Subject: Automatic circle welder for vessel nozzles

Hello,

We sell welding equipment to pressure-vessel shops. Their welders still run the joints round nozzles and pipe stubs by hand, lying on the shell. We want a circle welder: a machine that stands on the nozzle and carries a submerged-arc torch round it. We expect to sell 40 a year.

It bolts to our expanding chuck, which centres itself in the nozzle's bore. The chuck has a flat face 254 mm across, with four M12 threads on a 228.6 mm circle. It is 30 mm thick there and slimmer than the pipe below.

Pipes are 250 to 1,600 mm in outside diameter. The joint lies 300 to 550 mm below the chuck's face. On a cylindrical shell it rises and falls twice a turn, by up to 150 mm, and the torch must follow. For lowering the machine into place, the torch must draw up to within 50 mm of the chuck's face.

Welds take many runs, so it must turn without end, with no unwinding. We need 500 mm/min at every diameter. Our source gives up to 600 A at 50 V; normal work is 500 A. The controls run on 115 V.

It carries our wire feeder and its control box (197 x 308 x 265 mm, fed by eight cores and an earth), a 27 kg coil of 4 mm wire (bore 305, width 102) and at least 8 kg of flux with grains up to 2 mm. Leave a way to bring shielding gas aboard later.

One hook lifts it, loaded. The hoist is rated at 250 kg, and the hook point may be 1,250 mm above the chuck's face at most. Shops are hot, dusty and between 5 and 40 °C. Fingers must be kept from mains voltage and from places where they could be drawn in.

Please aim at a build cost of 16,000 euros without our feeder and control, and at no more than 5,000 euros of tooling in all.

Regards

The designer's answer:

## What the joint asks for

The smallest pipe sets the top speed: 500 / (π x 250) = 0.64 rpm. The largest needs 0.10 rpm. The torch must reach a radius of 800, rise and fall by 150 twice a turn, and be set over some 500 in height. Meanwhile 600 A and the control circuits must cross from a standing part to a turning one.

So a column stands on the chuck and a housing turns round it, carrying everything else.

| Choice | Taken | Alternative, and why it loses |
|---|---|---|
| Current | collector on the column | a looped lead: 600 A needs a cable 25 mm thick, which must be unwound between runs |
| Bearings | two bought flange bearings, about 440 apart | one large slewing ring: wide machined seats, and no need for them, since the arm's 250 N, taken at its end 0.94 m out, adds only some 530 N to each bearing |
| Rise and fall | adjustable crank, geared to the rotation | a motorised screw: another drive, and a program for each joint |
| Balance | constant-force springs, 2 x 73 N | a counterweight: 15 kg more on the hoist |
| Hood | printed nylon | a moulding: its tool alone would use up the tooling money |

## A column that carries gas and stands still

The shaft is thick S355 tube, 50 across at the bearings, with a 19 bore. A welded foot carries the lower bearing and takes four M10 screws from the base. Two O-rings on the shaft enclose a hole in it, so gas can pass from the top fitting to a port in the housing. The port is plugged for now.

## 600 A and twelve circuits

The supply lead is 185 mm²: 600 / 185 = 3.2 A/mm². It ends on a 20 mm copper stud, soldered into a brass ring 95 tall. Three bought holders, each rated at 200 A, press six brushes on the ring. That is exactly the source's limit and leaves a fifth over at 500 A.

Twelve thin rings sit above, at 8.5 pitch. Eight serve the feeder control, two bring mains to the rotation control, and two are earth. The earth rings lie next to the welding ring. Between them a barrier disc stands 5 proud and is 4 thick, which gives 5 + 4 + 5 = 14 mm of creepage.

Feeder, reel and wire are live at welding voltage, so they stand on phenolic laminate.

## One standing gear, two pinions

A 170-tooth gear is locked to the shaft. The gearmotor rides on the housing, and its 17-tooth pinion walks round the gear: 7.2 / 10 = 0.72 rpm, or 565 mm/min on a 250 pipe. Full motor torque puts 28 x 10 = 280 N m on the gear, whose keyless bush holds 500 N m.

A second pinion turns ten times a revolution. A 5:1 gearbox behind it turns the crank twice, as a saddle needs.

## A crank that nearly draws a saddle

A lead screw shifts the crank pin from 0 to 87.5 off centre, so the stroke runs from 0 to 175. A 378 link lifts a carriage on V wheels.

The link's slant helps. At 150 stroke the carriage stands 378 - √(378² - 75²) = 7.5 above mid-height when the crank is level. A true saddle of that depth on a 1,200 shell stands 5.3 above it, so the error there is about 2 mm. On flatter shells it grows to some 6 mm, which the arc sees as a change in stick-out.

Carriage, arm and torch weigh an estimated 193 N, and leads 60 N. The springs take 146 N, which leaves 107 N x 0.0875 m = 9 N m on the crank. Two set screws hold the crank on its round shaft, because its phase must be set for each joint. With them slack, those 107 N could drop the carriage by up to 175, so the lead screw must first bring the crank pin to the centre, where their pull can't turn the crank.

The carriage's four wheels could draw a finger in against their ways. A nylon guard therefore encloses each pair, and its back wall reaches behind the slide bar. The guard's ends start 88.5 from the middle, clear of the lift stops, and the bar ends at 81. The gap beside the bar is thus 88.5 - 81 = 7.5. The widest one lies between the guard's front wall and the way's bevelled edge, 6.6 across and 6 deep: √(6.6² + 6²) = 8.9. A test finger is 12 thick.

Each lift spring has four strips of 0.3 instead of one thick strip, which lowers the bending stress. The two springs are 3 apart at the anchor, so that their coils can grow.

## Reach, height and tilt

Both rails are aluminium box section, 50.8 x 25.4 x 4, with hardened ways and a rack. One turn of a knob moves a rail by π x 1.5 x 11 = 52 mm, and a collet locks it. Each 100 N at the arm's end bends it by about 1.8 mm at full reach. That load is steady, so the operator racks it out.

With the torch upright, the tip covers circles of about 345 to 1,870 mm. At work it leans inward, because the rod that carries it would otherwise run into the standing pipe; a 250 pipe needs at least 20°. A worm box sets this lean and holds it.

The upright rail travels 620. Its spring pulls 105 N against 88 N of rail and torch and up to 25 N of leads. A disc spring's drag, some 40 N at the rack, covers the difference when the lock is slack.

## Wire and flux

The hopper holds about 8.8 litres below its screen. Flux falls through a ball valve and hose into a ring gap of 4.5 round the contact tip. The screen's slots are 3.5 wide, so lumps thicker than that stay above. A clamp in two halves holds the hose on each barb. A hose that is only pushed on could slip off, and without flux the arc burns bare.

## Making 40 a year

Laser cutting, folding, turning and milling in jigs need little tooling. The cone body's wax die and the hopper cone's mandrel must come out of the 5,000 euros too.

| Pieces | Material | Process |
|---|---|---|
| Plates, blocks, rails | aluminium 6061-T6 | sawn or milled, drilled in jigs; rounded inside corners |
| Large gear | aluminium 7075-T6 | milled and hobbed |
| Gear pinions | 42CrMo4 | turned, hobbed, broached |
| Shaft and foot | S355 | turned, pressed, welded; bearing seats ground |
| Racks, knob pinions | C45 | sawn or turned, teeth cut |
| Lug, brackets, supports, bent bars | S235 | cut, bent, some welded; holes clear of bends |
| Covers, control case, hopper shell and cone | DC01 | cut, then folded, rolled or spun |
| Torch rod, cam rods and scale, hopper screen | stainless 304 | cut from bar or sheet |
| Lead screw, torch stub, reel spindle | 11SMnPb30 | turned |
| Collector rings, nozzle body | brass C360 | turned |
| Cone body | brass CC754S | investment cast, drilled |
| Welding stud, nozzle lug, flux cone | copper | sawn or turned |
| Insulators | phenolic laminate | milled or turned; a laser would char them |
| Bushes, drums | acetal | turned |
| Upper guard, wheel guards | PA12 | sintered, with 3 mm walls |

Motor, gearboxes, bearings, V wheels, ways, springs, brushes, valve, hose clamps, reel and electrical parts are bought.

## Order of assembly

1. Join shaft, foot and base; add the lower bearing and O-rings.
2. Lower the housing with its slide bar over the shaft; add the upper bearing.
3. Stack the collector, soldering each core into its ring, and lock it; fit brushes and terminals.
4. Fit drive plate, gearbox, motor, pinions and large gear; set the meshes.
5. Fit feeder and guards, then carriage, springs, wheel guards, cam and link.
6. Run in the rails; fit torch holder and nozzle.
7. Add controls, reel, hopper, lug and cable bar; connect the leads, clamp the flux hose and make a trial weld.

## Check against the brief

| Target | Verdict |
|---|---|
| Chuck | met: four holes on 228.6, base 254 across |
| Pipes 250 to 1,600 | reach met, from about 220 to 1,725 with the torch leaning 20°; clearance of rod, flux cone and leads to the pipe to be tested |
| Joint 300 to 550 down | met: 623 with the crank centred |
| Torch drawn up to 50 | met with the crank centred (3) or above; at the bottom of a 150 stroke the tip hangs 78 down, so the crank must be turned up first |
| Rise 150, twice a turn | stroke met: up to 175; the saddle's shape is up to some 6 mm off, or more where the pipe is nearly as wide as the shell, to be tried in a weld, and if the arc can't bear it, a shaped cam must replace the crank |
| Endless turning | met by the collector; the hung supply cables' clearance to the turning hopper is to be tested |
| 500 mm/min | met at 250 (565); at 1,600 the motor runs at 14% of full speed, to be tested |
| 600 A, normally 500 A | met by rating; heating to be tested |
| 115 V, eight cores and earth | met: eight rings for the cores, two for mains, two for earth; 350 / 115 = 3 A on brushes rated at 5 A |
| Feeder and control box | box met: its plate is drawn for 197 x 308 x 265; the feeder's size and holes are to be asked of the buyer |
| 27 kg coil | not shown: reel seats 304.6 over their corners, 102 between the flanges, so tolerances could stop a coil; the reel maker's limits are to be checked and a coil tried |
| 8 kg of flux, 2 mm grains | met: about 10.5 kg at 1.2 kg/l; flow to be tested |
| Gas later | path provided; sealing to be tested |
| 250 kg hoist | estimated at about 200 kg loaded, to be weighed with its chuck; lug load 2,000 N, for which the bending of its strap must be worked out and the lug proof-loaded |
| Hook at 1,250 | met: 1,092 |
| Fingers | missed at the slow cam and link, which are open: they need a cover and, as it is opened for each joint, a switch that then stops the motor; its room round the moving carriage is to be worked out; the carriage's wheels have guards, with gaps of 8.9 at most; these and the covers over rings and pinions to be tried with a test finger |
| Heat and dust, 5 to 40 °C | to be tested; racks and ways lie open to flux and need wipers |
| 16,000 and 5,000 euros | not costed, so prices and tool quotes must be gathered before release; stock sections, bought motion parts, jigs and the printed hood serve it |

Trade-offs that I accept and will watch, once the changes and tests named among them are made:

- The lift springs are wearing parts, and the coils grip their drums only by their own curl. The cam's cover must reach over them too, to catch a broken strip.
- The crank relies on its set screws, whose grip against the 9 N m is still to be worked out and tested, and the gear on its clamped bush.
- The torch knuckle may slip if the machine is jerked on the hoist, so the torch needs a tie for lifting.
- The liner is untied at the swing and must get a clip there.
- The brush bar's screws bear on laminate, and the cable bar's screw has a short thread.
- The collector's twelve cores share one hole of 10.5, a tight pull.
- The brushed motor has no suppressor, and its emissions are unmeasured. It must get one, and be measured with it before release.
- Cut edges must be broken by hand before painting.

The model that follows still lacks the cover with its switch, the wipers, the torch's tie, the liner's clip and the suppressor. The cover guards the welders, so we can't release the machine until it is drawn and tried.

design.py (build123d, millimetres) builds the pieces and their assembly, and ends with product, the parts list, where each made piece names the folder of its shop programs. Its other words: bodies: what moves as one, the first standing still; joins: how the copies of a body hold; joints: a tree, each at 0 in the pose drawn; stops: copies that meet at the end of a range; loops: pins that close a linkage; couples: gears, screws, belts and cables; springs: their two ends; cables: drawn only; order: each copy with the way it comes from, and how far; show: about six seconds of the product at work; stands: false if it is held, hung or bolted down; mounted: what a wall, door or bench holds; carries: the load of its use; yearly: how many are made in a year; spec: the ratings, loads, sizes and flows of such a product. Part 1 of 5:

FILE: design.py
"""Circle welder for submerged-arc welds round nozzles. Heights count from the underside of the base."""
import math
from itertools import product as every

from build123d import *


# A place is a Location on a face; its z points out of the metal, the way a screw's head faces.
UP, DOWN, RIGHT, LEFT, BACK, FRONT = Rot(), Rot(180, 0, 0), Rot(0, 90, 0), Rot(0, -90, 0), Rot(-90, 0, 0), Rot(90, 0, 0)
PITCH = {3: 0.5, 4: 0.7, 5: 0.8, 6: 1, 8: 1.25, 10: 1.5, 12: 1.75, 16: 2, 20: 1.5, 27: 2, 36: 2}
CLEAR = {3: 3.4, 4: 4.5, 5: 5.5, 6: 6.6, 8: 9, 10: 11, 12: 13.5, 16: 17.5}
TOOTHED = {4: (8, 4.3, 0.5), 5: (10, 5.3, 0.6), 6: (11, 6.4, 0.7), 8: (15, 8.4, 0.8), 10: (18, 10.5, 0.9)}  # DIN 6798 lock washers: across, bore, thick
LOCK_T = {m: sizes[2] for m, sizes in TOOTHED.items()}
CUT = Mode.SUBTRACT


def at(way, *xyz):
    return [Pos(p) * way for p in every(*(v if isinstance(v, (tuple, list)) else [v] for v in xyz))]


def around(r, angles, z, way=UP):
    return [Rot(0, 0, a) * Pos(r, 0, z) * way for a in angles]


def lifted(places, by):
    return [p * Pos(0, 0, by) for p in places]


def opposite(places, through):
    return [p * Pos(0, 0, -through) * DOWN for p in places]


def within(frame, places):
    return [frame * p for p in places]


def both(v):
    return -v, v


def folded(edge, t, r, angle):
    """Where plate of thickness t goes on after a bend along the x axis of edge."""
    pivot = t + r if angle > 0 else -r
    return edge * Pos(0, 0, pivot) * Rot(angle, 0, 0) * Pos(0, 0, -pivot)


# Column and housing
PLATE = 12
BASE_D, BASE_T, SPIGOT_D, CHUCK_CIRCLE = 254, 19, 30, 228.6
CHUCK_BOLTS = around(CHUCK_CIRCLE / 2, range(0, 360, 90), BASE_T)
SHAFT_SCREWS = around(28.5, range(45, 360, 90), BASE_T, DOWN)
LOWER_Z, UPPER_Z, LOWER_D, UPPER_D = 144, 517, 206, 276
DECK_Z = UPPER_Z + PLATE
LOWER, UPPER, DECK = Pos(0, 0, LOWER_Z), Pos(0, 0, UPPER_Z), Pos(0, 0, DECK_Z)
BEARING_BORE, BEARING_HIGH, BEARING_FLANGE, BEARING_BOLTS = 50, 54.6, 16, 157  # UCFL210
GRUBS = around(31.25, (30, 150), 47, RIGHT)
BEARINGS = [LOWER * Pos(0, 0, -PLATE) * DOWN, DECK * Rot(0, 0, 90)]
FOOT_D, NECK_D, GAS_BORE, SHAFT_TOP = 76, 38, 19, 959  # the shaft is seamless tube, 2 x 5/8 inch
GAS_THREAD, GAS_DEEP, PIPE_PITCH, LUG_THREAD, LUG_THREAD_L = 20.955, 20, 1.814, 36, 22  # G1/2 in both ends, M36 x 2 under the lug
FOOT_TOP, COLLECTOR_Z = LOWER_Z - PLATE - BEARING_HIGH, 586
TUBE_D, TUBE_BORE, TUBE_SINK, BUSH_D, BUSH_L = 82, 58, 3, 60, 40
TUBE_L = UPPER_Z - LOWER_Z + 2 * TUBE_SINK
TUBE = LOWER * Pos(0, 0, -TUBE_SINK)
TUBE_SCREWS = around(35.5, range(45, 360, 90), 0)
TUBE_PORT = Pos(-TUBE_D / 2, 0, 260) * LEFT
O_RINGS, GROOVE_D = (LOWER_Z + 17, UPPER_Z - 17), 45.2

# Collector and brushes
RING_D, RING_T, SPACER_T, RINGS, WELD_RING_L, SLEEVE_D, CAP_T = 108, 4.5, 4, 12, 95, 47.6, 16
STANDING = Rot(0, 0, -10)
WELD_RING = STANDING * Pos(0, 0, COLLECTOR_Z + 10)
STACK = WELD_RING * Pos(0, 0, WELD_RING_L)
RING_STEP = RING_T + SPACER_T
STACK_L = RINGS * RING_STEP + SPACER_T
CAP = STACK * Pos(0, 0, STACK_L)
TIE_BOLTS, WIRE_WAY = around(36, (90, 270), 0), around(36, [180], 0)
WELD_STUD, WELD_STUD_D, STUD_SINK, STUD_HOLE = Pos(39, 0, 0), 20, 25, 23.5  # copper: 600 A at 1.9 A/mm2
STUD_TOP, CABLE_D = STACK_L + CAP_T + 0.5, 25  # 185 mm2 welding cable: 600 A at 3.2 A/mm2
PALM_W, PALM_T, BARREL_X, BARREL_D, BARREL_L = 30, 4.5, 25, 24, 30  # its angled lugs
CAP_SCREWS = around(RING_D / 2, range(45, 360, 90), CAP_T / 2, RIGHT)
BRUSH_BAR, BAR_W, BAR_D, PAD_T = DECK * Pos(110, 0, 0), 50, 20, 30
BRUSH_BAR_SCREWS, PAD_SCREWS, PAD_SINK = at(DOWN, 0, both(10), 0), at(DOWN, 0, both(28), 0), 18  # the live heads lie deep in the pad
HOLDERS = [DECK * Pos(0, 0, z) for z in (83, 113, 143)]
HOLDER_BACK = BRUSH_BAR.position.X - BAR_D / 2
HOLDER_SCREWS = at(RIGHT, HOLDER_BACK, both(15), 0)
BRUSH_TURNS = around(0, both(24), 0)
WELD_BOLT = Pos(0, -13, 175)
TERMINAL_BOLTS = lifted([STACK * WELD_STUD * Pos(0, 0, STUD_TOP), BRUSH_BAR * WELD_BOLT], PALM_T)
CABLE_LUGS = [TERMINAL_BOLTS[0] * Pos(0, 0, -PALM_T), TERMINAL_BOLTS[1] * Rot(0, 0, -90) * DOWN]
POST, POST_W, POST_X = DECK * Rot(0, 0, 57), 20, 88
BLOCK_Z = STACK.position.Z - DECK_Z
SMALL_BRUSHES = [Pos(0, 0, BLOCK_Z + SPACER_T + RING_T / 2 + k * RING_STEP) * Rot(180 * k, 0, 0) * Pos(0, 18, 0) for k in range(RINGS)]
BLOCK_SCREWS, POST_SLOT, BLOCK_SHIFT = at(RIGHT, POST_X - POST_W / 2, 0, (BLOCK_Z + 24, BLOCK_Z + 76)), 6, 3  # slots set the brushes on their rings
CORD_HOLE, LEAD_HOLE, GROMMET_D, LEAD_GROMMET_D = UPPER * Pos(-56, 70, 0), UPPER * Pos(80, -78, 0), 28, 32
STRIP_POST, STRIP_W, STRIP_POST_T = DECK * Rot(0, 0, 29) * Pos(119, 0, 0), 22, 12  # the terminals face outward, under the guard
STRIP_SCREWS, STRIP_FOOT = at(RIGHT, 0, 0, (26, 156)), Pos(-STRIP_POST_T / 2, 0, 0) * DOWN
TERMINALS = at(RIGHT, 11, (5.5, -5.5), [35.75 + 8.5 * k for k in range(14)])
FRAME_EARTH, TOOTHED_T, EARTH_TAG_T = DECK * Rot(0, 0, 220) * Pos(-100, 0, 0), LOCK_T[5], 0.8

# Gears: the large one stands still, both pinions walk round it
MODULE, GEAR_TEETH, PINION_TEETH, BACKLASH = 1.5, 170, 17, 0.1
GEAR_T, GEAR_Z, LOCK_BUSH_D, LOCK_BUSH_L, PINION_BORE = 19, 843, 65, 28, 12
GEAR = STANDING * Pos(0, 0, GEAR_Z)
CENTRES = MODULE * (GEAR_TEETH + PINION_TEETH) / 2
MOTOR_ANGLE, GEARBOX_ANGLE = 180, 104
PINIONS = [GEAR * Rot(0, 0, a) * Pos(CENTRES, 0, 0) * Rot(0, 0, 180 + (180 + a * GEAR_TEETH) / PINION_TEETH)
           for a in (MOTOR_ANGLE - STANDING.orientation.Z, GEARBOX_ANGLE - STANDING.orientation.Z)]
PINION_SCREW, KEYWAY = Pos(0, 10.5, -7) * BACK, dict(w=4, to=7.8)  # DIN 6885
SOCKETS, SOCKET_D, CUP_L = [p * Rot(0, 0, -a) * STANDING.inverse() for a in (200, 290) for p in around(56, [a], 0)], 32, 10
SOCKET_SCREWS = at(UP, both(15), both(15), GEAR_T)
SPARE_SOCKET, WELD_HOLE = SOCKETS[1] * Pos(5, -30, 0), Pos(64, 0, 0)  # an empty cut-out, and the welding lead's way in
GEAR_EARTH = Rot(0, 0, 245) * Pos(66, 0, 0) * Rot(0, 0, 180) * DOWN

# Lifting lug and cable bar
LUG = Pos(0, 0, GEAR_Z + LOCK_BUSH_L) * Rot(0, 0, 75)
LUG_D, STRAP_W, STRAP_T, STRAP_Z, HEIGHT = 50.8, 22, 8, 9, 1092
STRAP_R = (LUG_D + STRAP_T) / 2
STRAP_LEG = HEIGHT - LUG.position.Z - STRAP_Z - STRAP_R - STRAP_T / 2
STRAP = Pos(-STRAP_R, 0, STRAP_Z)
STRAP_MOVES = [("FEED", STRAP_LEG), ("BEND", 180, STRAP_R), ("FEED", STRAP_LEG)]
LUG_SCREWS = around(LUG_D / 2, (0, 180), 48, RIGHT)
CABLE_BAR_D, HOOK_D, BAR_SOCKET_D = 19, 9.5, 28
CABLE_BAR = LUG * Pos(-42, -(STRAP_W + BAR_SOCKET_D) / 2, 182) * Rot(0, 70, 0) * Rot(0, 0, 226)
CABLE_BAR_MOVES = [("FEED", 305), ("BEND", 90, 30), ("FEED", 4), ("TURN", 26), ("BEND", 90, 30), ("FEED", 2), ("TURN", 90),
                   ("BEND", 114, 37.5), ("FEED", 1), ("BEND", 113, 37.5), ("FEED", 26)]
HOOK_R, HOOK_LEG = 32, 48
HOOK_MOVES = [("FEED", HOOK_LEG), ("BEND", 180, HOOK_R), ("FEED", HOOK_LEG)]
HOOK = CABLE_BAR * Pos(-(CABLE_BAR_D + HOOK_D) / 2, -14, 160) * Rot(-107, 0, 0) * Rot(0, 0, 90) * Pos(-HOOK_R, 0, -HOOK_LEG)
BAR_SCREW = Pos(0, -BAR_SOCKET_D / 2, -5) * FRONT  # under three threads in the steel wall, which bear 20 kN

# Guards
GUARD_R, GUARD_T, GUARD_Z, GUARD_H, GUARD_FROM, GUARD_ARC = 140.5, 1.5, 520, 342, 215, 197
HOOD_Z, HOOD_WALL, HOOD_OPENING, SKIRT_H, HOOD_H = 840, 3, 115, 38, 63
HOOD_OUTLINE = [(0, 0, 10), (22, 112, 8), (-32, 164, 12), (-204, 45, 55), (-204, -58, 55), (-98, -35, 8)]
RIVETS = around(GUARD_R + HOOD_WALL, (45, -11, -67, -123), HOOD_Z + 9, RIGHT)
GUARD_ANGLES = around(GUARD_R - GUARD_T - 0.25, (45, -30, -125), DECK_Z)
ANGLE_T, ANGLE_LEG, ANGLE_FOOT, GUARD_SCREW, ABOUT_FACE = 6, 25, Pos(-17, 0, 0), Pos(0, 0, 12) * RIGHT, Rot(0, 0, 180)

# Drive plate, motor and gearbox
DRIVE, DRIVE_T, DRIVE_FRONT, DRIVE_H, GUSSET_H = DECK * Pos(-75, 0, 0), 16, -60, 301, 174
DRIVE_OUTLINE = [(DRIVE_FRONT, 0, 0), (272, 0, 5), (272, 60, 5), (185, 60, 12), (185, DRIVE_H, 5), (85, DRIVE_H, 5), (85, 200, 12), (DRIVE_FRONT, 200, 0)]
DRIVE_SCREWS = at(DOWN, -DRIVE_T / 2, (-40, 25, 90), 0)
GUSSET_SCREWS = at(FRONT, -DRIVE_T / 2, DRIVE_FRONT, (35, 100, 165))
GUSSET_FEET = at(DOWN, (-29, 8), DRIVE_FRONT - PLATE / 2, 0)
MOTOR, BRACKET_T, BRACKET_X = Pos(-CENTRES, 0, 722), 12, 34  # 60 MPa at the motor's full torque
MOTOR_SCREWS, MOTOR_CORD = at(DOWN, (-60, -8), (-40, 25), 0), Pos(-94, -205, 65) * FRONT
ADJUSTERS = at(RIGHT, BRACKET_X, (-40, 25), (-42, -112))
ADJUSTER_HEADS = lifted(within(MOTOR, ADJUSTERS), DRIVE.position.X + CENTRES - BRACKET_X)
CAM_Y, CAM_Z, OUTPUT_D = 258, 766, 16
GEARBOX = Pos(0, PINIONS[1].position.Y, CAM_Z)
GEARBOX_SCREWS = at(RIGHT, DRIVE.position.X, both(24), both(55))

# Covers that keep fingers from the live rings and from the pinions
BACK_Y, BACK_END, TRAY_T = 97, 84, 3
BACK_SCREWS, SIDE_SCREWS, TRAY_SCREWS = at(RIGHT, 0, 83, (60, 165)), at(LEFT, -DRIVE_T, (-45, 70), 188), at(UP, -DRIVE_T / 2, (96, 136), DRIVE_H)
TRAY_OUTLINE = [(0, 0), (BACK_END, 70), (BACK_END, 108, 3), HOOD_OUTLINE[2], (-91, 148, 12), *HOOD_OUTLINE[3:5], (-125, -41, 8), (-100, -92, 3), (-75, -92)]

STROKE, THROW, CAM_W, BLOCK_T, END_T = 175, 10, 50, 25, 10
CAM = Pos(0, CAM_Y, CAM_Z)
CAM_SLIDE = CAM * Pos(0, 0, THROW)
CAM_TOP, CAM_FOOT, CAM_BASE_Y = BLOCK_T / 2 + END_T, -(STROKE + BLOCK_T) / 2 - END_T, 13
CAM_ENDS = at(UP, 0, 0, (CAM_TOP - END_T / 2, CAM_FOOT + END_T / 2))
CAM_RODS, CAM_ROD_D, LEAD_D, JOURNAL_D = both(16), 8, 10, 8
CAM_BASE_SCREWS, ROD_SCREWS = at(BACK, both(8), CAM_BASE_Y, 0), at(FRONT, CAM_RODS, -12, 0)
CAM_BLOCK_SCREWS = [Pos(CAM_W / 2, -28, 0) * RIGHT, Pos(-CAM_W / 2, -28, 0) * LEFT]
CAM_KNOB, CAM_COLLAR = CAM_SLIDE * Pos(0, 0, CAM_TOP + 1.6), CAM_SLIDE * Pos(0, 0, CAM_FOOT - 1.7) * DOWN
LINK_L, LINK_Y, BALL_W, LINK_END = 378, 294, 14, 30
LINK_ENDS = [Pos(0, LINK_Y, CAM_Z + THROW), Pos(0, LINK_Y, CAM_Z + THROW - LINK_L) * Rot(0, 180, 0)]

# Slide bar and carriage
SLIDE_Y, SLIDE_W, SLIDE_L, END_W = 185, 162, UPPER_Z - LOWER_Z, 78
END_PLATES = [LOWER, UPPER * Pos(0, 0, -PLATE)]
END_FEET, END_HEADS = at(UP, both(25), 61, PLATE), at(UP, both(21), 107, PLATE)
END_SCREWS, MOUNT_SCREWS = at(BACK, both(28), SLIDE_Y, PLATE / 2), at(UP, both(12), 161, PLATE)
SLIDE = LOWER * Pos(0, SLIDE_Y, 0)
BIG_WHEEL = dict(d=45.8, root=19.05, w=16, bore=12)  # size W3, 90 degree vee
SMALL_WHEEL = dict(d=30.7, root=12.7, w=11, bore=9.5)  # size W2
BIG_THROW, SMALL_THROW = 1, 0.6  # of the eccentric studs, which stand in the middle of their range and take up all play
BIG_X, SMALL_Z, BIG_WAY_T, SMALL_WAY_T, BIG_WAY_W, SMALL_WAY_W = 105, 41.3, 8, 4, 22, 15
WAY_PLAY, BIG_WAY_HOLE, SMALL_WAY_HOLE = 0.01, 14, 10.8
RAIL_WAY_BORE = 5.2  # room for M4 screws over the whole length of a rail
WAYS = [SLIDE * Pos(0, PLATE, SLIDE_L / 2) * Rot(0, a, 0) * Pos(0, 0, BIG_X - BIG_WHEEL["root"] - WAY_PLAY) for a in both(90)]
WAY_SCREWS = at(BACK, [k * 75 for k in range(-2, 3)], 0, -BIG_WAY_HOLE)
LIFT_STOPS = at(RIGHT, SLIDE_W / 2, PLATE / 2, (8, SLIDE_L - 8)) + at(LEFT, -SLIDE_W / 2, PLATE / 2, (8, SLIDE_L - 8))
CARRIAGE, CARRIAGE_L, CARRIAGE_H = Pos(0, 223, 340), 250, 142
BIG_STUDS, BIG_LIFT = at(FRONT * Rot(0, 0, 90), both(BIG_X), -PLATE, both(50)), 10
WHEEL_GUARD_SCREWS = at(FRONT, (97, 114, -97, -114), -PLATE, 0)
LINK_PIN = CARRIAGE.inverse() * Pos(0, CARRIAGE.position.Y, LINK_ENDS[1].position.Z) * BACK
ANCHOR, ANCHOR_T = CARRIAGE * Pos(-48, 0, 62), 8
ANCHOR_SCREWS, ANCHOR_BOLT = at(BACK, both(12), 0, 0), Pos(0, 0, 28) * BACK
LIFT_COIL, LIFT_T, LIFT_DRUM_Z = dict(r=30, core=52, w=50.8), 1.2, 565  # four strips of 0.3, 45 across when free: 73 N at 1290 MPa
LIFT_GAP = 3  # a washer between the strips leaves the coils room to grow as they wind up
LIFT_STRIPS = [ANCHOR * Pos(0, -y, 28) for y in (0.5 * LIFT_T, 1.5 * LIFT_T + LIFT_GAP)]
LIFT_DRUMS = [Pos(DRIVE.position.X, s.position.Y + side * (LIFT_COIL["r"] + LIFT_T / 2), LIFT_DRUM_Z) * RIGHT for s, side in zip(LIFT_STRIPS, (1, -1))]

# Rails and their pinion units: x runs along the rail, y away from the carriage's face
RAIL_W, RAIL_D, RAIL_WALL, RAIL_GAP, RACK_STEP = 50.8, 25.4, 4, 2, 114.3
RAIL_BACK = RAIL_GAP + RAIL_D
ARM = dict(start=-248, length=1016, first=-148, holes=8, stop=Pos(-228, RAIL_GAP + RAIL_D / 2, -RAIL_W / 2) * DOWN, wheels=65)
MAST = dict(start=-479, length=838, first=-404, holes=7, stop=Pos(336, RAIL_GAP + RAIL_D / 2, RAIL_W / 2), wheels=79)
ARM_END = ARM["start"] + ARM["length"]
TONGUE_W, TONGUE_T, TONGUE_L = RAIL_W - 2 * RAIL_WALL - 0.2, RAIL_D - 2 * RAIL_WALL - 0.2, 20
UPRIGHT, UPRIGHT_L, UPRIGHT_W = Pos(827, CARRIAGE.position.Y + RAIL_GAP + RAIL_WALL + TONGUE_T + PLATE, 404) * Rot(0, -90, 0), 178, 118
SLIDES = [(CARRIAGE, ARM), (UPRIGHT, MAST)]
RAIL_WAYS = [Pos(0, RAIL_BACK, SMALL_Z - SMALL_WHEEL["root"] - WAY_PLAY), Pos(0, RAIL_BACK, WAY_PLAY + SMALL_WHEEL["root"] - SMALL_Z) * Rot(0, 180, 0)]
WAY_SHOULDER, WAY_OVER = 0.8, RAIL_WAYS[0].position.Z - RAIL_W / 2  # the shoulder of a T2 track bears on the rail's edge and takes the wheels' load
SMALL_LIFT = RAIL_BACK + (SMALL_WAY_T - WAY_SHOULDER) / 2
RACK_Z, RACK_TIP, RACK_W, RACK_H, RACK_OVER = 6, -2, 20, 13, 17
KNOB_TEETH, KNOB_SHIFT = 11, 0.4
KNOB_Z = RACK_TIP + MODULE - MODULE * (KNOB_TEETH / 2 + KNOB_SHIFT)
KNOB_AXIS = Pos(0, 0, KNOB_Z) * BACK
END_HOLE, END_ROW = 9, 13
STANDOFFS, STANDOFF_L, UNIT_T, UNIT_W, SHIELD_T = at(BACK, both(27), 0, -48), 61, 10, 76, 2
UNIT_LOW, UNIT_HIGH = -59, 10
PINION_Y, PINION_W, DRAG_GAP = 47.6, 11, 0.8  # a disc spring presses with 220 N: some 40 N of drag at the rack
COLLET_Y, LOCK_Y, LOCK_L, TAPER_Y, COLLET_END, KNOB_Y, KNOB_SHAFT_D = PINION_Y + DRAG_GAP + 2, 76, 23, 91, 100, 138, 10
COLLET_GAP, COLLET_SLIT, CLIP_Y = 1.5, 28, COLLET_END + 0.02
SPARE_HOLES = at(BACK, (2, 69), 0, 23) + at(BACK, (-10, 15, 56, 82), 0, -28)
ARM_BAR_SCREWS = at(FRONT, -64, -PLATE, 25) + at(FRONT, (-51, -77), -PLATE, -26)
ARM_BAR = CARRIAGE * Pos(ARM_END, RAIL_GAP + RAIL_WALL, 0)
TONGUE_SCREWS = at(FRONT, -END_HOLE, 0, both(END_ROW))
MAST_COIL, MAST_T = dict(r=31, core=54, w=50.8), 0.55  # 47 across when free: 105 N, for 88 N of rail and torch and up to 25 N of leads
MAST_DRUM = ARM_BAR * Pos(152, TONGUE_T, 0) * BACK

# Torch holder
FOOT = Pos(UPRIGHT.position.X, UPRIGHT.position.Y + RAIL_GAP + RAIL_WALL, UPRIGHT.position.Z + MAST["start"])
FOOT_LOW, FOOT_LEFT, ROD_X, ROD_D, SPARE_Z = -39, -99, -76, 22, -15.5

FOOT_RIGHT = MAST_DRUM.position.X - MAST_COIL["r"] - MAST_T - PLATE - FOOT.position.X
HANGER_SLOT, TENON_W, TENON_H = 14, 13.8, 4  # the tenon in the slot keeps the hanger square
TENON = [(ROD_X + x * TENON_W / 2, FOOT_LOW - z) for x, z in ((-1, 0), (-1, TENON_H), (1, TENON_H), (1, 0))]
FOOT_OUTLINE = [(FOOT_LEFT, FOOT_LOW), *TENON, (FOOT_RIGHT, FOOT_LOW), (FOOT_RIGHT, -3), (TONGUE_W / 2, -3, 3.5), (TONGUE_W / 2, TONGUE_L), (-TONGUE_W / 2, TONGUE_L),
                (-TONGUE_W / 2, -3, 3.5), (-34, -3, 3.5), (-38, 0), (FOOT_LEFT, 0)]
FOOT_SCREWS = at(FRONT, both(END_ROW), 0, END_HOLE)
KEEPER = FOOT * Pos(FOOT_RIGHT, TONGUE_T / 2, -21)

KEEPER_SCREWS, KEEPER_STRIP = at(RIGHT, 0, 0, both(9)), at(RIGHT, PLATE, both(11), -6)
MAST_STRIP = KEEPER * Pos(PLATE + MAST_T / 2, 0, KEEPER_STRIP[0].position.Z) * Rot(0, 0, 90)
ROD = Pos(FOOT.position.X + ROD_X, 0, -160)
ANGLE, HANGER_T = ROD * Pos(0, 337, 0), 6
HANGER_TOP = FOOT.position.Z + FOOT_LOW - ROD.position.Z
HANGER_SCREW = Pos(0, FOOT.position.Y + TONGUE_T / 2 - ANGLE.position.Y, HANGER_TOP) * DOWN
WORM_SCREWS, BEARING_SCREWS, GUIDE_T = at(FRONT, both(26), 0, (-44, 24)), at(FRONT, both(12), -HANGER_T, -30), 25
WORM, WORM_HUB, GUIDE_BOSS = Pos(32, 19, -35) * RIGHT, Pos(0, 38, 0) * BACK, (28, 5)
HUB_SCREW, ROD_L = Pos(17, 0, 7) * RIGHT, 408
FLAT_DEEP, FLAT_L, FLAT_END = 2, 36, ROD_L - 20  # the hub's set screw drives the rod by this flat
CLAMP_W, CLAMP_L, CLAMP_GAP, CLAMP_SLIT, CLAMP_BOLT_Z, HUB_D, RECESS_D = 32, 36, 20, 2, 27, 24, 25
HEAD_SLOT, HEAD_SINK, HEAD_SLOT_END = 13.2, 2, CLAMP_BOLT_Z - 4  # keeps the bolt from turning with its knob
FRICTION_T = 1
CLAMPS = [ROD, ROD * Pos(CLAMP_W + FRICTION_T, 0, 0)]
HOLDER, NOZZLE_D = CLAMPS[1] * Pos(0, -49, 0), 50.8
STUDS, VEE_T, VEE_EAR = at(FRONT, both(31.5), 0, 0), 3, 15.5
VEE = HOLDER * Pos(0, -NOZZLE_D / 2, 0)
NOZZLE = VEE * Pos(0, 0, 22)
CORE_D, STEM_D, FLANGE_Z, LUG_T, STEM_END, CONE_Z, CONE_BORE = 38, 16, -73, 13, -177, -192, 25
INLET = Pos(0, 0, CONE_Z + 8) * Rot(30, 0, 0) * Pos(0, 0, 66)
CONE_TIP, LUG_HOLE = -40, 46
BASE = Pos(0, 0, -NOZZLE.position.Z - CONE_Z - CONE_TIP)  # the flux cone reaches down to the work, at z = 0
CONE_SCREW, COLLAR_SCREW = Pos(0, 17.5, -118) * BACK, Pos(0, 18, FLANGE_Z - LUG_T - 5) * BACK
INSERT_D, INSERT_L = 6, 9  # a brass insert, screwed in with epoxy, takes the collar screw
LINER_D, LINER_SCREW, INLET_D = 13, Pos(-13, 0, 12) * LEFT, 22

# Flux hopper
BAR_T, BAR_R, SUPPORT_W, SUPPORT_X, SUPPORT_H = 10, 12, 50.8, 227, 910
SUPPORT = LOWER * Pos(0, -67.5, 0)
SUPPORT_BOLTS = at(UP, (-20, 35), 0, 0)
HOPPER_CLAMP = SUPPORT * Pos(SUPPORT_X, 0, SUPPORT_H - 16.5)
HOPPER_CLAMP_SCREWS, HOPPER_ROD_X, HOPPER_ROD_D = at(LEFT, 0, both(9), 0), 31, 12.7
HOPPER, HOPPER_D, HOPPER_T, HOPPER_H, RIM_D, RIM_T, LEDGE_Z = SUPPORT * Pos(426, 0, 667), 188, 1.5, 305, 220, 13, 281
HOPPER_ROD_MOVES = [("FEED", 100), ("BEND", 90, 20), ("FEED", HOPPER.position.X - RIM_D / 2 - SUPPORT_X - HOPPER_ROD_X - 20)]
HOPPER_ROD = Pos(SUPPORT_X + HOPPER_ROD_X, HOPPER.position.Y, HOPPER.position.Z + HOPPER_H - RIM_T / 2 - 120)
CONE_H, PIPE_D, PIPE_THREAD, FLUX_BORE = 112, 26.44, 14, 19  # G3/4
CONE_MANDREL = [(0, 0, 0), (17, 0, 3), (HOPPER_D / 2 - HOPPER_T, CONE_H - 5, 6), (HOPPER_D / 2 - HOPPER_T, CONE_H, 0)]
VALVE, VALVE_L = HOPPER * Pos(0, 0, -172.5), 63
HOSE_ENDS = [VALVE * Pos(0, 0, -VALVE_L / 2 - 32) * DOWN, NOZZLE * INLET * Pos(0, 0, 8)]
NECK_L = HOPPER.position.Z - CONE_H - VALVE.position.Z - VALVE_L / 2 + PIPE_THREAD
SCREEN, SCREEN_T, HANDLE_SPAN = HOPPER * Pos(0, 0, LEDGE_Z), 2, 133
SCREEN_SLOT = (3.5, 7)  # narrower than the 4.5 gap round the contact tip
HANDLE_MOVES = [("FEED", 27), ("BEND", 90, 14), ("FEED", HANDLE_SPAN - 28), ("BEND", 90, 14), ("FEED", 27)]
HANDLE_FEET = around(HANDLE_SPAN / 2, (30, 210), SCREEN_T, Rot(0, 0, 180))

# Reel, feeder and controls
REEL_BOLTS = at(UP, -66, both(48), 0)
REEL_FOOT = Rot(0, 0, 69) * Pos(-104, 0, 0) * Rot(0, 0, 90)  # far enough back for the reel to come off past the motor
REEL_LEG, LEG_H, LEG_FOOT, LEG_HEAD, REEL_LEAN, REEL_HUB = folded(REEL_FOOT, BAR_T, BAR_R, 90), 90, (110, 200), (189, 269), 38, (416, 205)
REEL_ARM = folded(REEL_LEG * Pos(0, LEG_H, 0), BAR_T, BAR_R, -REEL_LEAN)
SPINDLE, SPINDLE_D, SPINDLE_L, COLLAR_T, BRAKE_T = LOWER * REEL_ARM * Pos(*REEL_HUB, BAR_T), 25, 166, 12, 3
SEAT_T, SEAT_HOLE, INSULATOR_T = 3, 17, 20  # wire, reel and feeder are live, so both stand on laminate
FEEDER_BRACKET = UPPER * Pos(0, -161, 0)
BRACKET_BOLTS = at(DOWN, (-20, 45), 48, 0)
INSULATOR_SCREWS, FEEDER_SCREWS = at(BACK, (-15, 35), BAR_T, (90, 155)), at(FRONT, both(57), -INSULATOR_T, (100, 148))
FEEDER_Y, FEEDER_HEAD = -68, Pos(43, -122, 237) * Rot(0, 0, 35) * Rot(0, 5, 0)
FEED_CONTROL, FEED_BOX = LOWER * Pos(136, -424, BAR_T), (197, 308, 265)
FEED_BOX_SCREWS = at(DOWN, (-176, -76), (34, 274), PLATE)
METERS, DIALS, MUSHROOM = at(RIGHT, 0, 64, (77, 206)), at(RIGHT, 0, 162, (99, 170)), Pos(0, 162, 226) * RIGHT
CONTROL, CASE_D, CASE_W, CASE_H, CASE_T, MOUNT_T = Pos(137, 60, 296), 160, 90, 203, 1.5, 6
COVER_SCREWS = at(FRONT, (-10, 10 - CASE_D), 0, (25, CASE_H / 2, CASE_H - 25))
HANGING_SCREWS = at(UP, (-37, -82), CASE_W / 2, CASE_H)
DISPLAY, SPEED, DIRECTION = at(RIGHT, 0, CASE_W / 2, (158, 115, 70))
LAMP, TOGGLE = at(RIGHT, 0, (66, 24), 28)
DISPLAY_SCREWS, PILOT_D = within(DISPLAY, at(UP, both(13), both(22), 0)), 2.3
KNOB_SEATS, KNOB_GRUBS = lifted([SPEED, DIRECTION], 4.5), around(13, (20, 0), 6, RIGHT)  # the set screws face down
FUSES, CORD_GRIPS = at(LEFT, -CASE_D, 28, (30, 65)), at(LEFT, -CASE_D, 65, (30, 65))
BOARD, EARTH = Pos(-85, CASE_W - CASE_T, 100), Pos(-CASE_D, CASE_W / 2, 170) * LEFT
BOARD_SCREWS, BOARD_TERMINALS = at(BACK, 0, 0, both(49)), at(FRONT, [10 * k for k in range(-3, 4)], -27, -35)
POT_BODY, SWITCH_BODY, TOGGLE_BODY, LAMP_BODY, TAG_L = (24, 18, 3), (28, 22, 4), (26, 20, 4), (14, 25, 2), 6  # across, deep and tags


# Features, for use inside BuildPart
def block(x0, x1, y0, y1, z0, z1, mode=Mode.ADD):
    with Locations((x0, y0, z0)):
        Box(x1 - x0, y1 - y0, z1 - z0, align=Align.MIN, mode=mode)


def boss(places, d, high, mode=Mode.ADD):
    with Locations(*places):
        Cylinder(d / 2, high, align=(Align.CENTER, Align.CENTER, Align.MIN), mode=mode)


def drill(places, d, deep):
    boss(lifted(places, -deep), d, deep, CUT)


def tap(places, m, deep):
    """A blind thread, with its core hole three pitches deeper."""
    drill(places, m, deep)
    drill(places, m - PITCH[m], deep + 3 * PITCH[m])


def counterbore(places, m, through):
    drill(places, CLEAR[m], through)
    drill(places, {5: 10, 6: 11, 10: 18}[m], m + 0.5)


def countersink(places, m, through):
    drill(places, CLEAR[m], through)
    with Locations(*places):
        Cone(m / 2, 1.12 * m, 0.62 * m, align=(Align.CENTER, Align.CENTER, Align.MAX), mode=CUT)


def outline(corners):
    """A face from corners (x, y) or (x, y, radius)."""
    face = Face(Wire.make_polygon([c[:2] for c in corners]))
    for x, y, r in (c for c in corners if len(c) > 2 and c[2]):
        face = face.fillet_2d(r, [face.vertices().sort_by_distance((x, y, 0))[0]])
    return face


def slab(corners, thick, plane=Plane.XY, mode=Mode.ADD):
    extrude(plane * outline(corners), thick, dir=plane.z_dir, mode=mode)


def rounded(x0, x1, y0, y1, r):
    return [(x0, y0, r), (x1, y0, r), (x1, y1, r), (x0, y1, r)]


def turned(*corners, place=UP, mode=Mode.ADD):
    """Revolves corners (diameter, z) or (diameter, z, radius) about z."""
    revolve(place * (Plane.XZ * outline([(c[0] / 2, *c[1:]) for c in corners])), Axis.Z.located(place), mode=mode)


def hexagon(place, flats, high, mode=Mode.ADD):
    corner = flats / math.sqrt(3)
    slab([(corner * math.cos(k * math.pi / 3), corner * math.sin(k * math.pi / 3)) for k in range(6)], high, Plane(place), mode)


def strip(middle, t, r, wide, plane):
    """Bent sheet from the corners of its middle line, with inside radius r."""
    with BuildSketch(plane, mode=Mode.PRIVATE) as section:
        with BuildLine():
            FilletPolyline(*middle, radius=r + t / 2)
        trace(line_width=t)
    extrude(section.sketch, wide, dir=plane.z_dir)


def bent_bar(section, moves):
    """Bar that starts along z and bends toward x, by the words of a bending machine."""
    here, path = Location(), []
    for word, size, *radius in moves:
        if word == "BEND":
            half, step = (Pos(*radius, 0, 0) * Rot(0, a, 0) * Pos(-radius[0], 0, 0) for a in (size / 2, size))
            path.append(Edge.make_three_point_arc(here.position, (here * half).position, (here * step).position))
        elif word == "FEED":
            step = Pos(0, 0, size)
            path.append(Edge.make_line(here.position, (here * step).position))
        else:
            step = Rot(0, 0, size)
        here = here * step
    with BuildPart() as bar:
        sweep(section, Wire(path))
    return bar.part


def ring(d, bore, high, z=0):
    with BuildPart() as part:
        turned((bore, z), (d, z), (d, z + high), (bore, z + high))
    return part.part


def spur(teeth, shift=0):
    """The face of a hobbed 20 degree wheel, with a tooth on +x."""
    pitch, angle = MODULE * teeth / 2, math.radians(20)
    base, tip, root = pitch * math.cos(angle), pitch + MODULE * (1 + shift), pitch - MODULE * (1.25 - shift)
    half = (MODULE * (math.pi / 2 + 2 * shift * math.tan(angle)) - BACKLASH) / (2 * pitch) + math.tan(angle) - angle
    flank = lambda r: half - math.tan(a := math.acos(min(base / r, 1))) + a
    low = max(base, root + 0.25 * MODULE)
    rows = [(root, flank(low) + 0.2 * MODULE / root), (low, flank(low)), ((low + tip) / 2, flank((low + tip) / 2)), (tip, flank(tip))]
    point = lambda r, a: (r * math.cos(a), r * math.sin(a))
    edges, step = [], 2 * math.pi / teeth
    for k in range(teeth):
        up, down = ([point(r, k * step + side * a) for r, a in rows] for side in (-1, 1))
        edges += [Edge.make_line(*up[:2]), Edge.make_three_point_arc(*up[1:]), Edge.make_line(up[3], down[3]), Edge.make_three_point_arc(*down[:0:-1]),
                  Edge.make_line(down[1], down[0]), Edge.make_line(down[0], point(root, (k + 1) * step - rows[0][1]))]
    return Face(Wire(edges))


def star(d, hub, width):
    """Corners of a five-armed grip."""
    corners = [(d / 2, -width / 2, 2), (d / 2, width / 2, 2), (hub / 2 * math.cos(math.pi / 5), hub / 2 * math.sin(math.pi / 5), 6.5)]
    return [(*tuple(Vector(x, y).rotate(Axis.Z, a))[:2], r) for a in range(0, 360, 72) for x, y, r in corners]


def shaft_room(place, d):
    """The seat of a bought unit's shaft."""
    turned((0, 0), (d + 0.1, 0), (d + 0.1, -9.95), (d + 4.2, -9.95), (d + 4.2, -15.05), (0, -15.05), place=place, mode=CUT)


def unit_shaft(d, long):
    turned((0, long), (d, long), (d, -10), (d + 4, -10), (d + 4, -15), (0, -15))


def rail_way_screws(rail):
    return at(BACK, [(rail["length"] - 120) * (k / 11 - 0.5) for k in range(12)], 0, -SMALL_WAY_HOLE)


def rail_ways(rail):
    return within(Pos(rail["start"] + rail["length"] / 2, 0, 0), RAIL_WAYS)


def rack_screws(rail):
    return at(FRONT, [rail["first"] + k * RACK_STEP for k in range(rail["holes"])], RAIL_BACK, RACK_Z)


def rack_ends(rail):
    return rail["first"] - RACK_OVER, rail["first"] + (rail["holes"] - 1) * RACK_STEP + RACK_OVER


def wheel_studs(rail):
    """The two fixed studs, on the side of the rail's stop, then the two eccentric ones."""
    side = math.copysign(SMALL_Z, rail["stop"].position.Z)
    return [p for z in (side, -side) for p in at(BACK, both(rail["wheels"]), 0, z)]


def wheel_places(studs, lift, throw):
    return lifted(studs[:2], lift) + [p * Pos(throw, 0, lift) for p in studs[2:]]


# Column and housing
def make_base_plate():
    with BuildPart() as part:
        boss([UP], BASE_D, BASE_T)
        boss([UP], SPIGOT_D, BASE_T, CUT)
        drill(CHUCK_BOLTS, CLEAR[12], BASE_T)
        counterbore(lifted(SHAFT_SCREWS, BASE_T), 10, BASE_T)
    return part.part


def make_shaft():
    grooves = [(d, z + dz) for z in O_RINGS for d, dz in ((BEARING_BORE, -2), (GROOVE_D, -2), (GROOVE_D, 2), (BEARING_BORE, 2))]
    seat, shoulder = NECK_D + 0.05, SHAFT_TOP - LUG_THREAD_L - 8
    with BuildPart() as part:
        turned((GAS_BORE, BASE_T - 5), (SPIGOT_D - 0.1, BASE_T - 5), (SPIGOT_D - 0.1, BASE_T), (seat, BASE_T), (seat, FOOT_TOP), (BEARING_BORE, FOOT_TOP),
               *grooves, (BEARING_BORE, COLLECTOR_Z - 2), (BEARING_BORE - 1.5, COLLECTOR_Z), (NECK_D, COLLECTOR_Z), (NECK_D, shoulder - 1), (LUG_THREAD, shoulder),
               (LUG_THREAD, SHAFT_TOP - 1), (LUG_THREAD - 2, SHAFT_TOP), (GAS_BORE, SHAFT_TOP))
        drill([Pos(0, 0, SHAFT_TOP), Pos(0, 0, BASE_T - 5) * DOWN], GAS_THREAD, GAS_DEEP)
        drill(at(LEFT, -BEARING_BORE / 2, 0, (TUBE * TUBE_PORT).position.Z), 6.5, BEARING_BORE / 2)  # gas outlet
        drill(lifted(within(LUG, LUG_SCREWS), (NECK_D - LUG_D) / 2), 10.2, 5)  # the lug's screws lock its thread in these
    return part.part


def make_shaft_foot():
    with BuildPart() as part:
        turned((NECK_D + 6, BASE_T), (FOOT_D, BASE_T), (FOOT_D, FOOT_TOP), (NECK_D, FOOT_TOP), (NECK_D, BASE_T + 3))  # the weld fills the chamfer and is dressed flush
        tap(SHAFT_SCREWS, 10, 20)
    return part.part


def make_housing_tube():
    with BuildPart() as part:
        turned((BUSH_D, 0), (TUBE_D, 0), (TUBE_D, TUBE_L), (BUSH_D, TUBE_L), (BUSH_D, TUBE_L - BUSH_L), (TUBE_BORE, TUBE_L - BUSH_L), (TUBE_BORE, BUSH_L), (BUSH_D, BUSH_L))
        tap(lifted(TUBE_SCREWS, TUBE_L) + opposite(TUBE_SCREWS, 0), 5, 13)
        drill([TUBE_PORT], 12, 14)
    return part.part


def make_housing_bush():
    d, bore = BUSH_D + 0.09, BEARING_BORE + 0.3  # pressed in, and shut in by the plate; the O-ring is squeezed 15%
    with BuildPart() as part:
        turned((bore + 2.5, 0), (d, 0), (d, BUSH_L), (bore, BUSH_L), (bore, 4))  # the lead-in spares the O-ring
    return part.part


def housing_disc(d, bolts):
    """The tube sits in the face at z = 0, the bearing on the other."""
    boss([UP], d, PLATE)
    boss([UP], TUBE_D + 0.1, TUBE_SINK, CUT)
    boss([UP], TUBE_BORE - 2, PLATE, CUT)
    boss(TUBE_SCREWS, CLEAR[5], PLATE, CUT)
    boss(around(BEARING_BOLTS / 2, bolts, 0), CLEAR[16], PLATE, CUT)


def through(places, d, deep=PLATE):
    """Upright holes through a plate on z = 0."""
    boss([Pos(p.position.X, p.position.Y, 0) for p in places], d, deep, CUT)


def make_lower_plate():
    with BuildPart() as part:
        housing_disc(LOWER_D, (0, 180))
        mirror(part.part, Plane.XY.offset(PLATE / 2), mode=Mode.REPLACE)
        through(END_FEET, CLEAR[8])
        through(within(SUPPORT, SUPPORT_BOLTS), CLEAR[10])
        through(REEL_BOLTS, CLEAR[12])
    return part.part


def make_top_plate():
    with BuildPart() as part:
        housing_disc(UPPER_D, (90, 270))
        through(END_HEADS + within(DRIVE, DRIVE_SCREWS), CLEAR[8])
        through(within(DRIVE, GUSSET_FEET), CLEAR[6])
        through(within(BRUSH_BAR, PAD_SCREWS), CLEAR[8])
        through([STRIP_POST * STRIP_FOOT], CLEAR[6])
        through([POST * Pos(POST_X, 0, 0)], CLEAR[10])
        through(within(FEEDER_BRACKET, BRACKET_BOLTS), CLEAR[10])
        through([a * ANGLE_FOOT for a in GUARD_ANGLES] + [FRAME_EARTH], 5)
        through([CORD_HOLE], GROMMET_D)
        through([LEAD_HOLE], LEAD_GROMMET_D)
    return part.part


# Collector and brushes
def collector_disc(d, bore, thick, bolt_hole=14.2, stud_hole=STUD_HOLE, wire_hole=10.5):
    boss([UP], d, thick)
    through([UP], bore, thick)
    through(TIE_BOLTS, bolt_hole, thick)
    through([WELD_STUD], stud_hole, thick)
    if wire_hole:
        through(WIRE_WAY, wire_hole, thick)


def make_control_ring():
    with BuildPart() as part:
        collector_disc(RING_D, SLEEVE_D + 0.1, RING_T, wire_hole=13)  # the spacers' smaller holes keep the wires off the brass
    return part.part


def make_ring_spacer():
    with BuildPart() as part:
        collector_disc(RING_D - 2, SLEEVE_D + 0.3, SPACER_T)
    return part.part


def make_barrier_disc():
    with BuildPart() as part:
        collector_disc(RING_D + 10, SLEEVE_D + 0.3, SPACER_T, wire_hole=0)  # 14 mm of creepage from the welding ring to the first earth ring
    return part.part


def make_collector_cap():
    with BuildPart() as part:
        collector_disc(RING_D, NECK_D + 0.1, CAP_T, CLEAR[10], WELD_STUD_D + 0.5)
        drill(CAP_SCREWS, 6, (RING_D - NECK_D) / 2 + 1)
    return part.part


def make_collector_floor():
    return ring(RING_D, NECK_D + 0.3, 10, -10)


def make_welding_ring():
    with BuildPart() as part:
        add(ring(RING_D, SLEEVE_D + 0.1, WELD_RING_L))
        tap(lifted(TIE_BOLTS, WELD_RING_L), 10, 30)
        drill(lifted([WELD_STUD], WELD_RING_L), WELD_STUD_D + 0.1, STUD_SINK)
    return part.part


def make_welding_stud():
    with BuildPart() as part:
        boss([Pos(0, 0, -STUD_SINK)], WELD_STUD_D, STUD_SINK + STUD_TOP)
        tap([Pos(0, 0, STUD_TOP)], 10, 22)
    return part.part


def make_stud_sleeve():
    return ring(STUD_HOLE - 0.3, WELD_STUD_D + 0.2, STACK_L - 0.3)


def make_collector_sleeve():
    return ring(SLEEVE_D, NECK_D + 0.6, WELD_RING_L + STACK_L - 0.5)


def make_bolt_sleeve():
    return ring(14, 11, STACK_L - 0.3)

def make_brush_bar():
    with BuildPart() as part:
        block(-BAR_D / 2, BAR_D / 2, -BAR_W / 2, BAR_W / 2, PAD_T, WELD_BOLT.position.Z)
        tap(lifted(BRUSH_BAR_SCREWS, -PAD_T), 8, 21)
        drill([BRUSH_BAR.inverse() * h * p for h in HOLDERS for p in lifted(HOLDER_SCREWS, BAR_D)], CLEAR[6], BAR_D)
        tap([WELD_BOLT], 10, 22)
    return part.part


def make_brush_pad():
    with BuildPart() as part:
        slab(rounded(-14, 14, -37, 37, 3), PAD_T)
        drill(BRUSH_BAR_SCREWS, CLEAR[8], PAD_T)
        drill(BRUSH_BAR_SCREWS, 15, PAD_SINK)
        tap(PAD_SCREWS, 8, 21)
    return part.part


def make_terminal_post():
    with BuildPart() as part:
        block(-STRIP_POST_T, 0, *both(STRIP_W / 2), 0, STRIP_SCREWS[1].position.Z + 10)
        tap([STRIP_FOOT], 6, 16)
        drill(STRIP_SCREWS, 4, STRIP_POST_T)
    return part.part

def make_brush_post():
    with BuildPart() as part:
        block(POST_X - POST_W / 2, POST_X + POST_W / 2, -POST_W / 2, POST_W / 2, 0, BLOCK_Z + STACK_L)
        tap(at(DOWN, POST_X, 0, 0), 10, 21)
        with BuildSketch(*lifted(BLOCK_SCREWS, POST_W)):
            SlotCenterToCenter(2 * BLOCK_SHIFT, POST_SLOT)
        extrude(amount=-POST_W, mode=CUT)
    return part.part


def make_brush_block():
    back = POST_X - POST_W / 2
    with BuildPart() as part:
        block(back - 16, back, -27, 27, BLOCK_Z - 2, BLOCK_Z + STACK_L + 2)
        drill([p * Pos(back, 0, 0) * RIGHT for p in SMALL_BRUSHES], 9, 16)
        drill(BLOCK_SCREWS, 5, 16)
    return part.part


# Gears, lug and guards
def make_large_gear():
    with BuildPart() as part:
        boss([UP], MODULE * (GEAR_TEETH + 3), GEAR_T)
        through([UP], LOCK_BUSH_D, GEAR_T)
        through([WELD_HOLE], LEAD_GROMMET_D, GEAR_T)
        through(SOCKETS, SOCKET_D + 0.4, GEAR_T)
        through([SPARE_SOCKET], 22, GEAR_T)
        through([p * s for p in SOCKETS for s in SOCKET_SCREWS] + within(SPARE_SOCKET, at(UP, both(11.5), -11.5, 0)), CLEAR[3], GEAR_T)
        tap([GEAR_EARTH], 5, 11)
        through(around(80, (68, 118), 0), 7, GEAR_T)
        extrude(spur(GEAR_TEETH), GEAR_T, dir=(0, 0, 1), mode=Mode.INTERSECT)
    return part.part


def make_pinion():
    with BuildPart() as part:
        extrude(Pos(0, 0, -1) * spur(PINION_TEETH), GEAR_T + 2, dir=(0, 0, 1))
        boss([Pos(0, 0, -13)], 21, 12)
        boss([Pos(0, 0, -13)], PINION_BORE, GEAR_T + 14, CUT)
        block(0, KEYWAY["to"], *both(KEYWAY["w"] / 2), -13, GEAR_T + 1, CUT)
        drill([PINION_SCREW], 5, 6)
    return part.part


def make_lug_sleeve():
    top = SHAFT_TOP - LUG.position.Z
    with BuildPart() as part:
        turned((NECK_D + 0.2, 0), (LUG_D, 0), (LUG_D, top), (LUG_THREAD, top), (LUG_THREAD, top - LUG_THREAD_L), (NECK_D + 0.2, top - LUG_THREAD_L))
        drill(LUG_SCREWS, 10, 8)
    return part.part


def make_lug_strap():
    with BuildPart() as part:
        add(bent_bar(outline(rounded(*both(STRAP_T / 2), *both(STRAP_W / 2), 0)), STRAP_MOVES))
        drill(within(STRAP.inverse(), lifted(LUG_SCREWS, STRAP_T)), 10, STRAP_T)  # tapped through strap and sleeve after welding
    return part.part


def make_bar_socket():
    with BuildPart() as part:
        add(ring(BAR_SOCKET_D, CABLE_BAR_D + 0.5, 40, -16))
        drill([BAR_SCREW], 10, 7)
    return part.part


def make_cable_bar():
    return bent_bar(Circle(CABLE_BAR_D / 2), CABLE_BAR_MOVES)


def make_cable_hook():
    return bent_bar(Circle(HOOK_D / 2), HOOK_MOVES)


def make_upper_guard():
    hood = outline(HOOD_OUTLINE)
    with BuildPart() as part:
        turned((0, 0), (2 * (GUARD_R + HOOD_WALL), 0), (2 * (GUARD_R + HOOD_WALL), SKIRT_H, 5), (0, SKIRT_H))
        extrude(hood, HOOD_H, dir=(0, 0, 1))
        fillet(part.edges().group_by(Axis.Z)[-1], 4)
        extrude(Face(hood.outer_wire().offset_2d(-HOOD_WALL)), HOOD_H - HOOD_WALL, dir=(0, 0, 1), mode=CUT)
        boss([UP], 2 * GUARD_R, SKIRT_H - HOOD_WALL, CUT)
        wall = Face(hood.outer_wire().offset_2d(-1)) & Face(Wire.make_circle(HOOD_OPENING + HOOD_WALL))
        extrude(Pos(0, 0, HOOD_H - 2) * wall, HOOD_H - 26, dir=(0, 0, -1))
        boss([UP], 2 * HOOD_OPENING, HOOD_H, CUT)
        drill(within(Pos(0, 0, -HOOD_Z), RIVETS), 3.3, 2 * HOOD_WALL)
    return part.part


def make_lower_guard():
    with BuildPart() as part:
        section = Rot(0, 0, GUARD_FROM) * (Plane.XZ * outline(rounded(GUARD_R - GUARD_T, GUARD_R, 0, GUARD_H, 0)))
        revolve(section, Axis.Z, GUARD_ARC)
        drill(within(Pos(0, 0, -GUARD_Z), RIVETS), 3.3, 2 * HOOD_WALL)
        drill([Pos(0, 0, -GUARD_Z) * a * GUARD_SCREW * Pos(0, 0, 3) for a in GUARD_ANGLES], CLEAR[6], 6)
    return part.part


def make_guard_angle():
    with BuildPart() as part:
        block(0, ANGLE_LEG, -8, 8, 0, ANGLE_T)
        block(0, ANGLE_T, -8, 8, 0, ANGLE_LEG)
        through([ABOUT_FACE * ANGLE_FOOT], CLEAR[5], ANGLE_T)
        drill([ABOUT_FACE * GUARD_SCREW], 6, ANGLE_T)
    return part.part


def make_back_cover():
    half, across = GUARD_T / 2, -DRIVE.position.X
    with BuildPart() as part:
        strip([(half, BACK_Y - 25), (half, BACK_Y + half), (across + BACK_END, BACK_Y + half)], GUARD_T, GUARD_T, DRIVE_H - 1, Plane.XY.offset(0.5))
        block(across - 14, across + 14, BACK_Y, BACK_Y + GUARD_T, 0, BEARING_FLANGE + 2, CUT)
        for x, z in every(range(20, 101, 20), (60, 130)):
            block(x, x + 5, BACK_Y, BACK_Y + GUARD_T, z, z + 50, CUT)  # vents, too narrow for a finger
        drill(lifted(BACK_SCREWS, GUARD_T), CLEAR[5], GUARD_T)
    return part.part


def make_side_cover():
    with BuildPart() as part:
        slab(rounded(-92, BACK_Y, GUSSET_H + 2, DRIVE_H - 0.5, 3), GUARD_T, Plane.YZ.offset(-DRIVE_T - GUARD_T))
        drill(lifted(SIDE_SCREWS, GUARD_T), CLEAR[5], GUARD_T)
    return part.part


def make_gear_tray():
    with BuildPart() as part:
        slab(TRAY_OUTLINE, TRAY_T)
        through([UP], 2 * (DRIVE_T - DRIVE.position.X), TRAY_T)
        through(PINIONS, 24, TRAY_T)
        through(within(DRIVE, TRAY_SCREWS), CLEAR[5], TRAY_T)
    return part.part


# Drive, cam and link
def make_drive_plate():
    here = DRIVE.inverse()
    with BuildPart() as part:
        slab(DRIVE_OUTLINE, DRIVE_T, Plane.YZ.offset(-DRIVE_T))
        tap(DRIVE_SCREWS, 8, 20)
        tap(GUSSET_SCREWS, 6, 15)
        drill(within(here, ADJUSTER_HEADS), CLEAR[8], DRIVE_T)
        drill(within(here * GEARBOX, GEARBOX_SCREWS), 8.5, DRIVE_T)  # room to set the mesh
        drill(BACK_SCREWS + SIDE_SCREWS, 5, DRIVE_T)
        tap(TRAY_SCREWS, 5, 11)
        drill(within(here, LIFT_DRUMS), 10, DRIVE_T)
    return part.part


def make_drive_end_plate():
    with BuildPart() as part:
        slab([(-37, 0, 0), (16, 0, 0), (16, GUSSET_H, 5), (-37, GUSSET_H, 5)], PLATE, Plane.XZ.offset(-DRIVE_FRONT))
        drill(lifted(GUSSET_SCREWS, PLATE), CLEAR[6], PLATE)
        tap(GUSSET_FEET, 6, 15)
    return part.part


def make_motor_bracket():
    half = BRACKET_T / 2
    with BuildPart() as part:
        strip([(-75, -half), (BRACKET_X - half, -half), (BRACKET_X - half, -127)], BRACKET_T, 21, 95, Plane.XZ.offset(-40))
        drill(lifted(MOTOR_SCREWS, BRACKET_T), CLEAR[6], BRACKET_T)
        drill(ADJUSTERS, CLEAR[8], BRACKET_T)
    return part.part


def make_cam_block():
    with BuildPart() as part:
        block(*both(CAM_W / 2), -43, CAM_BASE_Y - 1, *both(BLOCK_T / 2))
        drill(at(UP, CAM_RODS, 0, BLOCK_T / 2), CAM_ROD_D + 0.1, BLOCK_T)
        drill(at(UP, 0, 0, BLOCK_T / 2), LEAD_D, BLOCK_T)
        drill(at(FRONT, 0, -43, 0), OUTPUT_D, 31)
        drill(CAM_BLOCK_SCREWS, 8, CAM_W / 2 - 6)
    return part.part
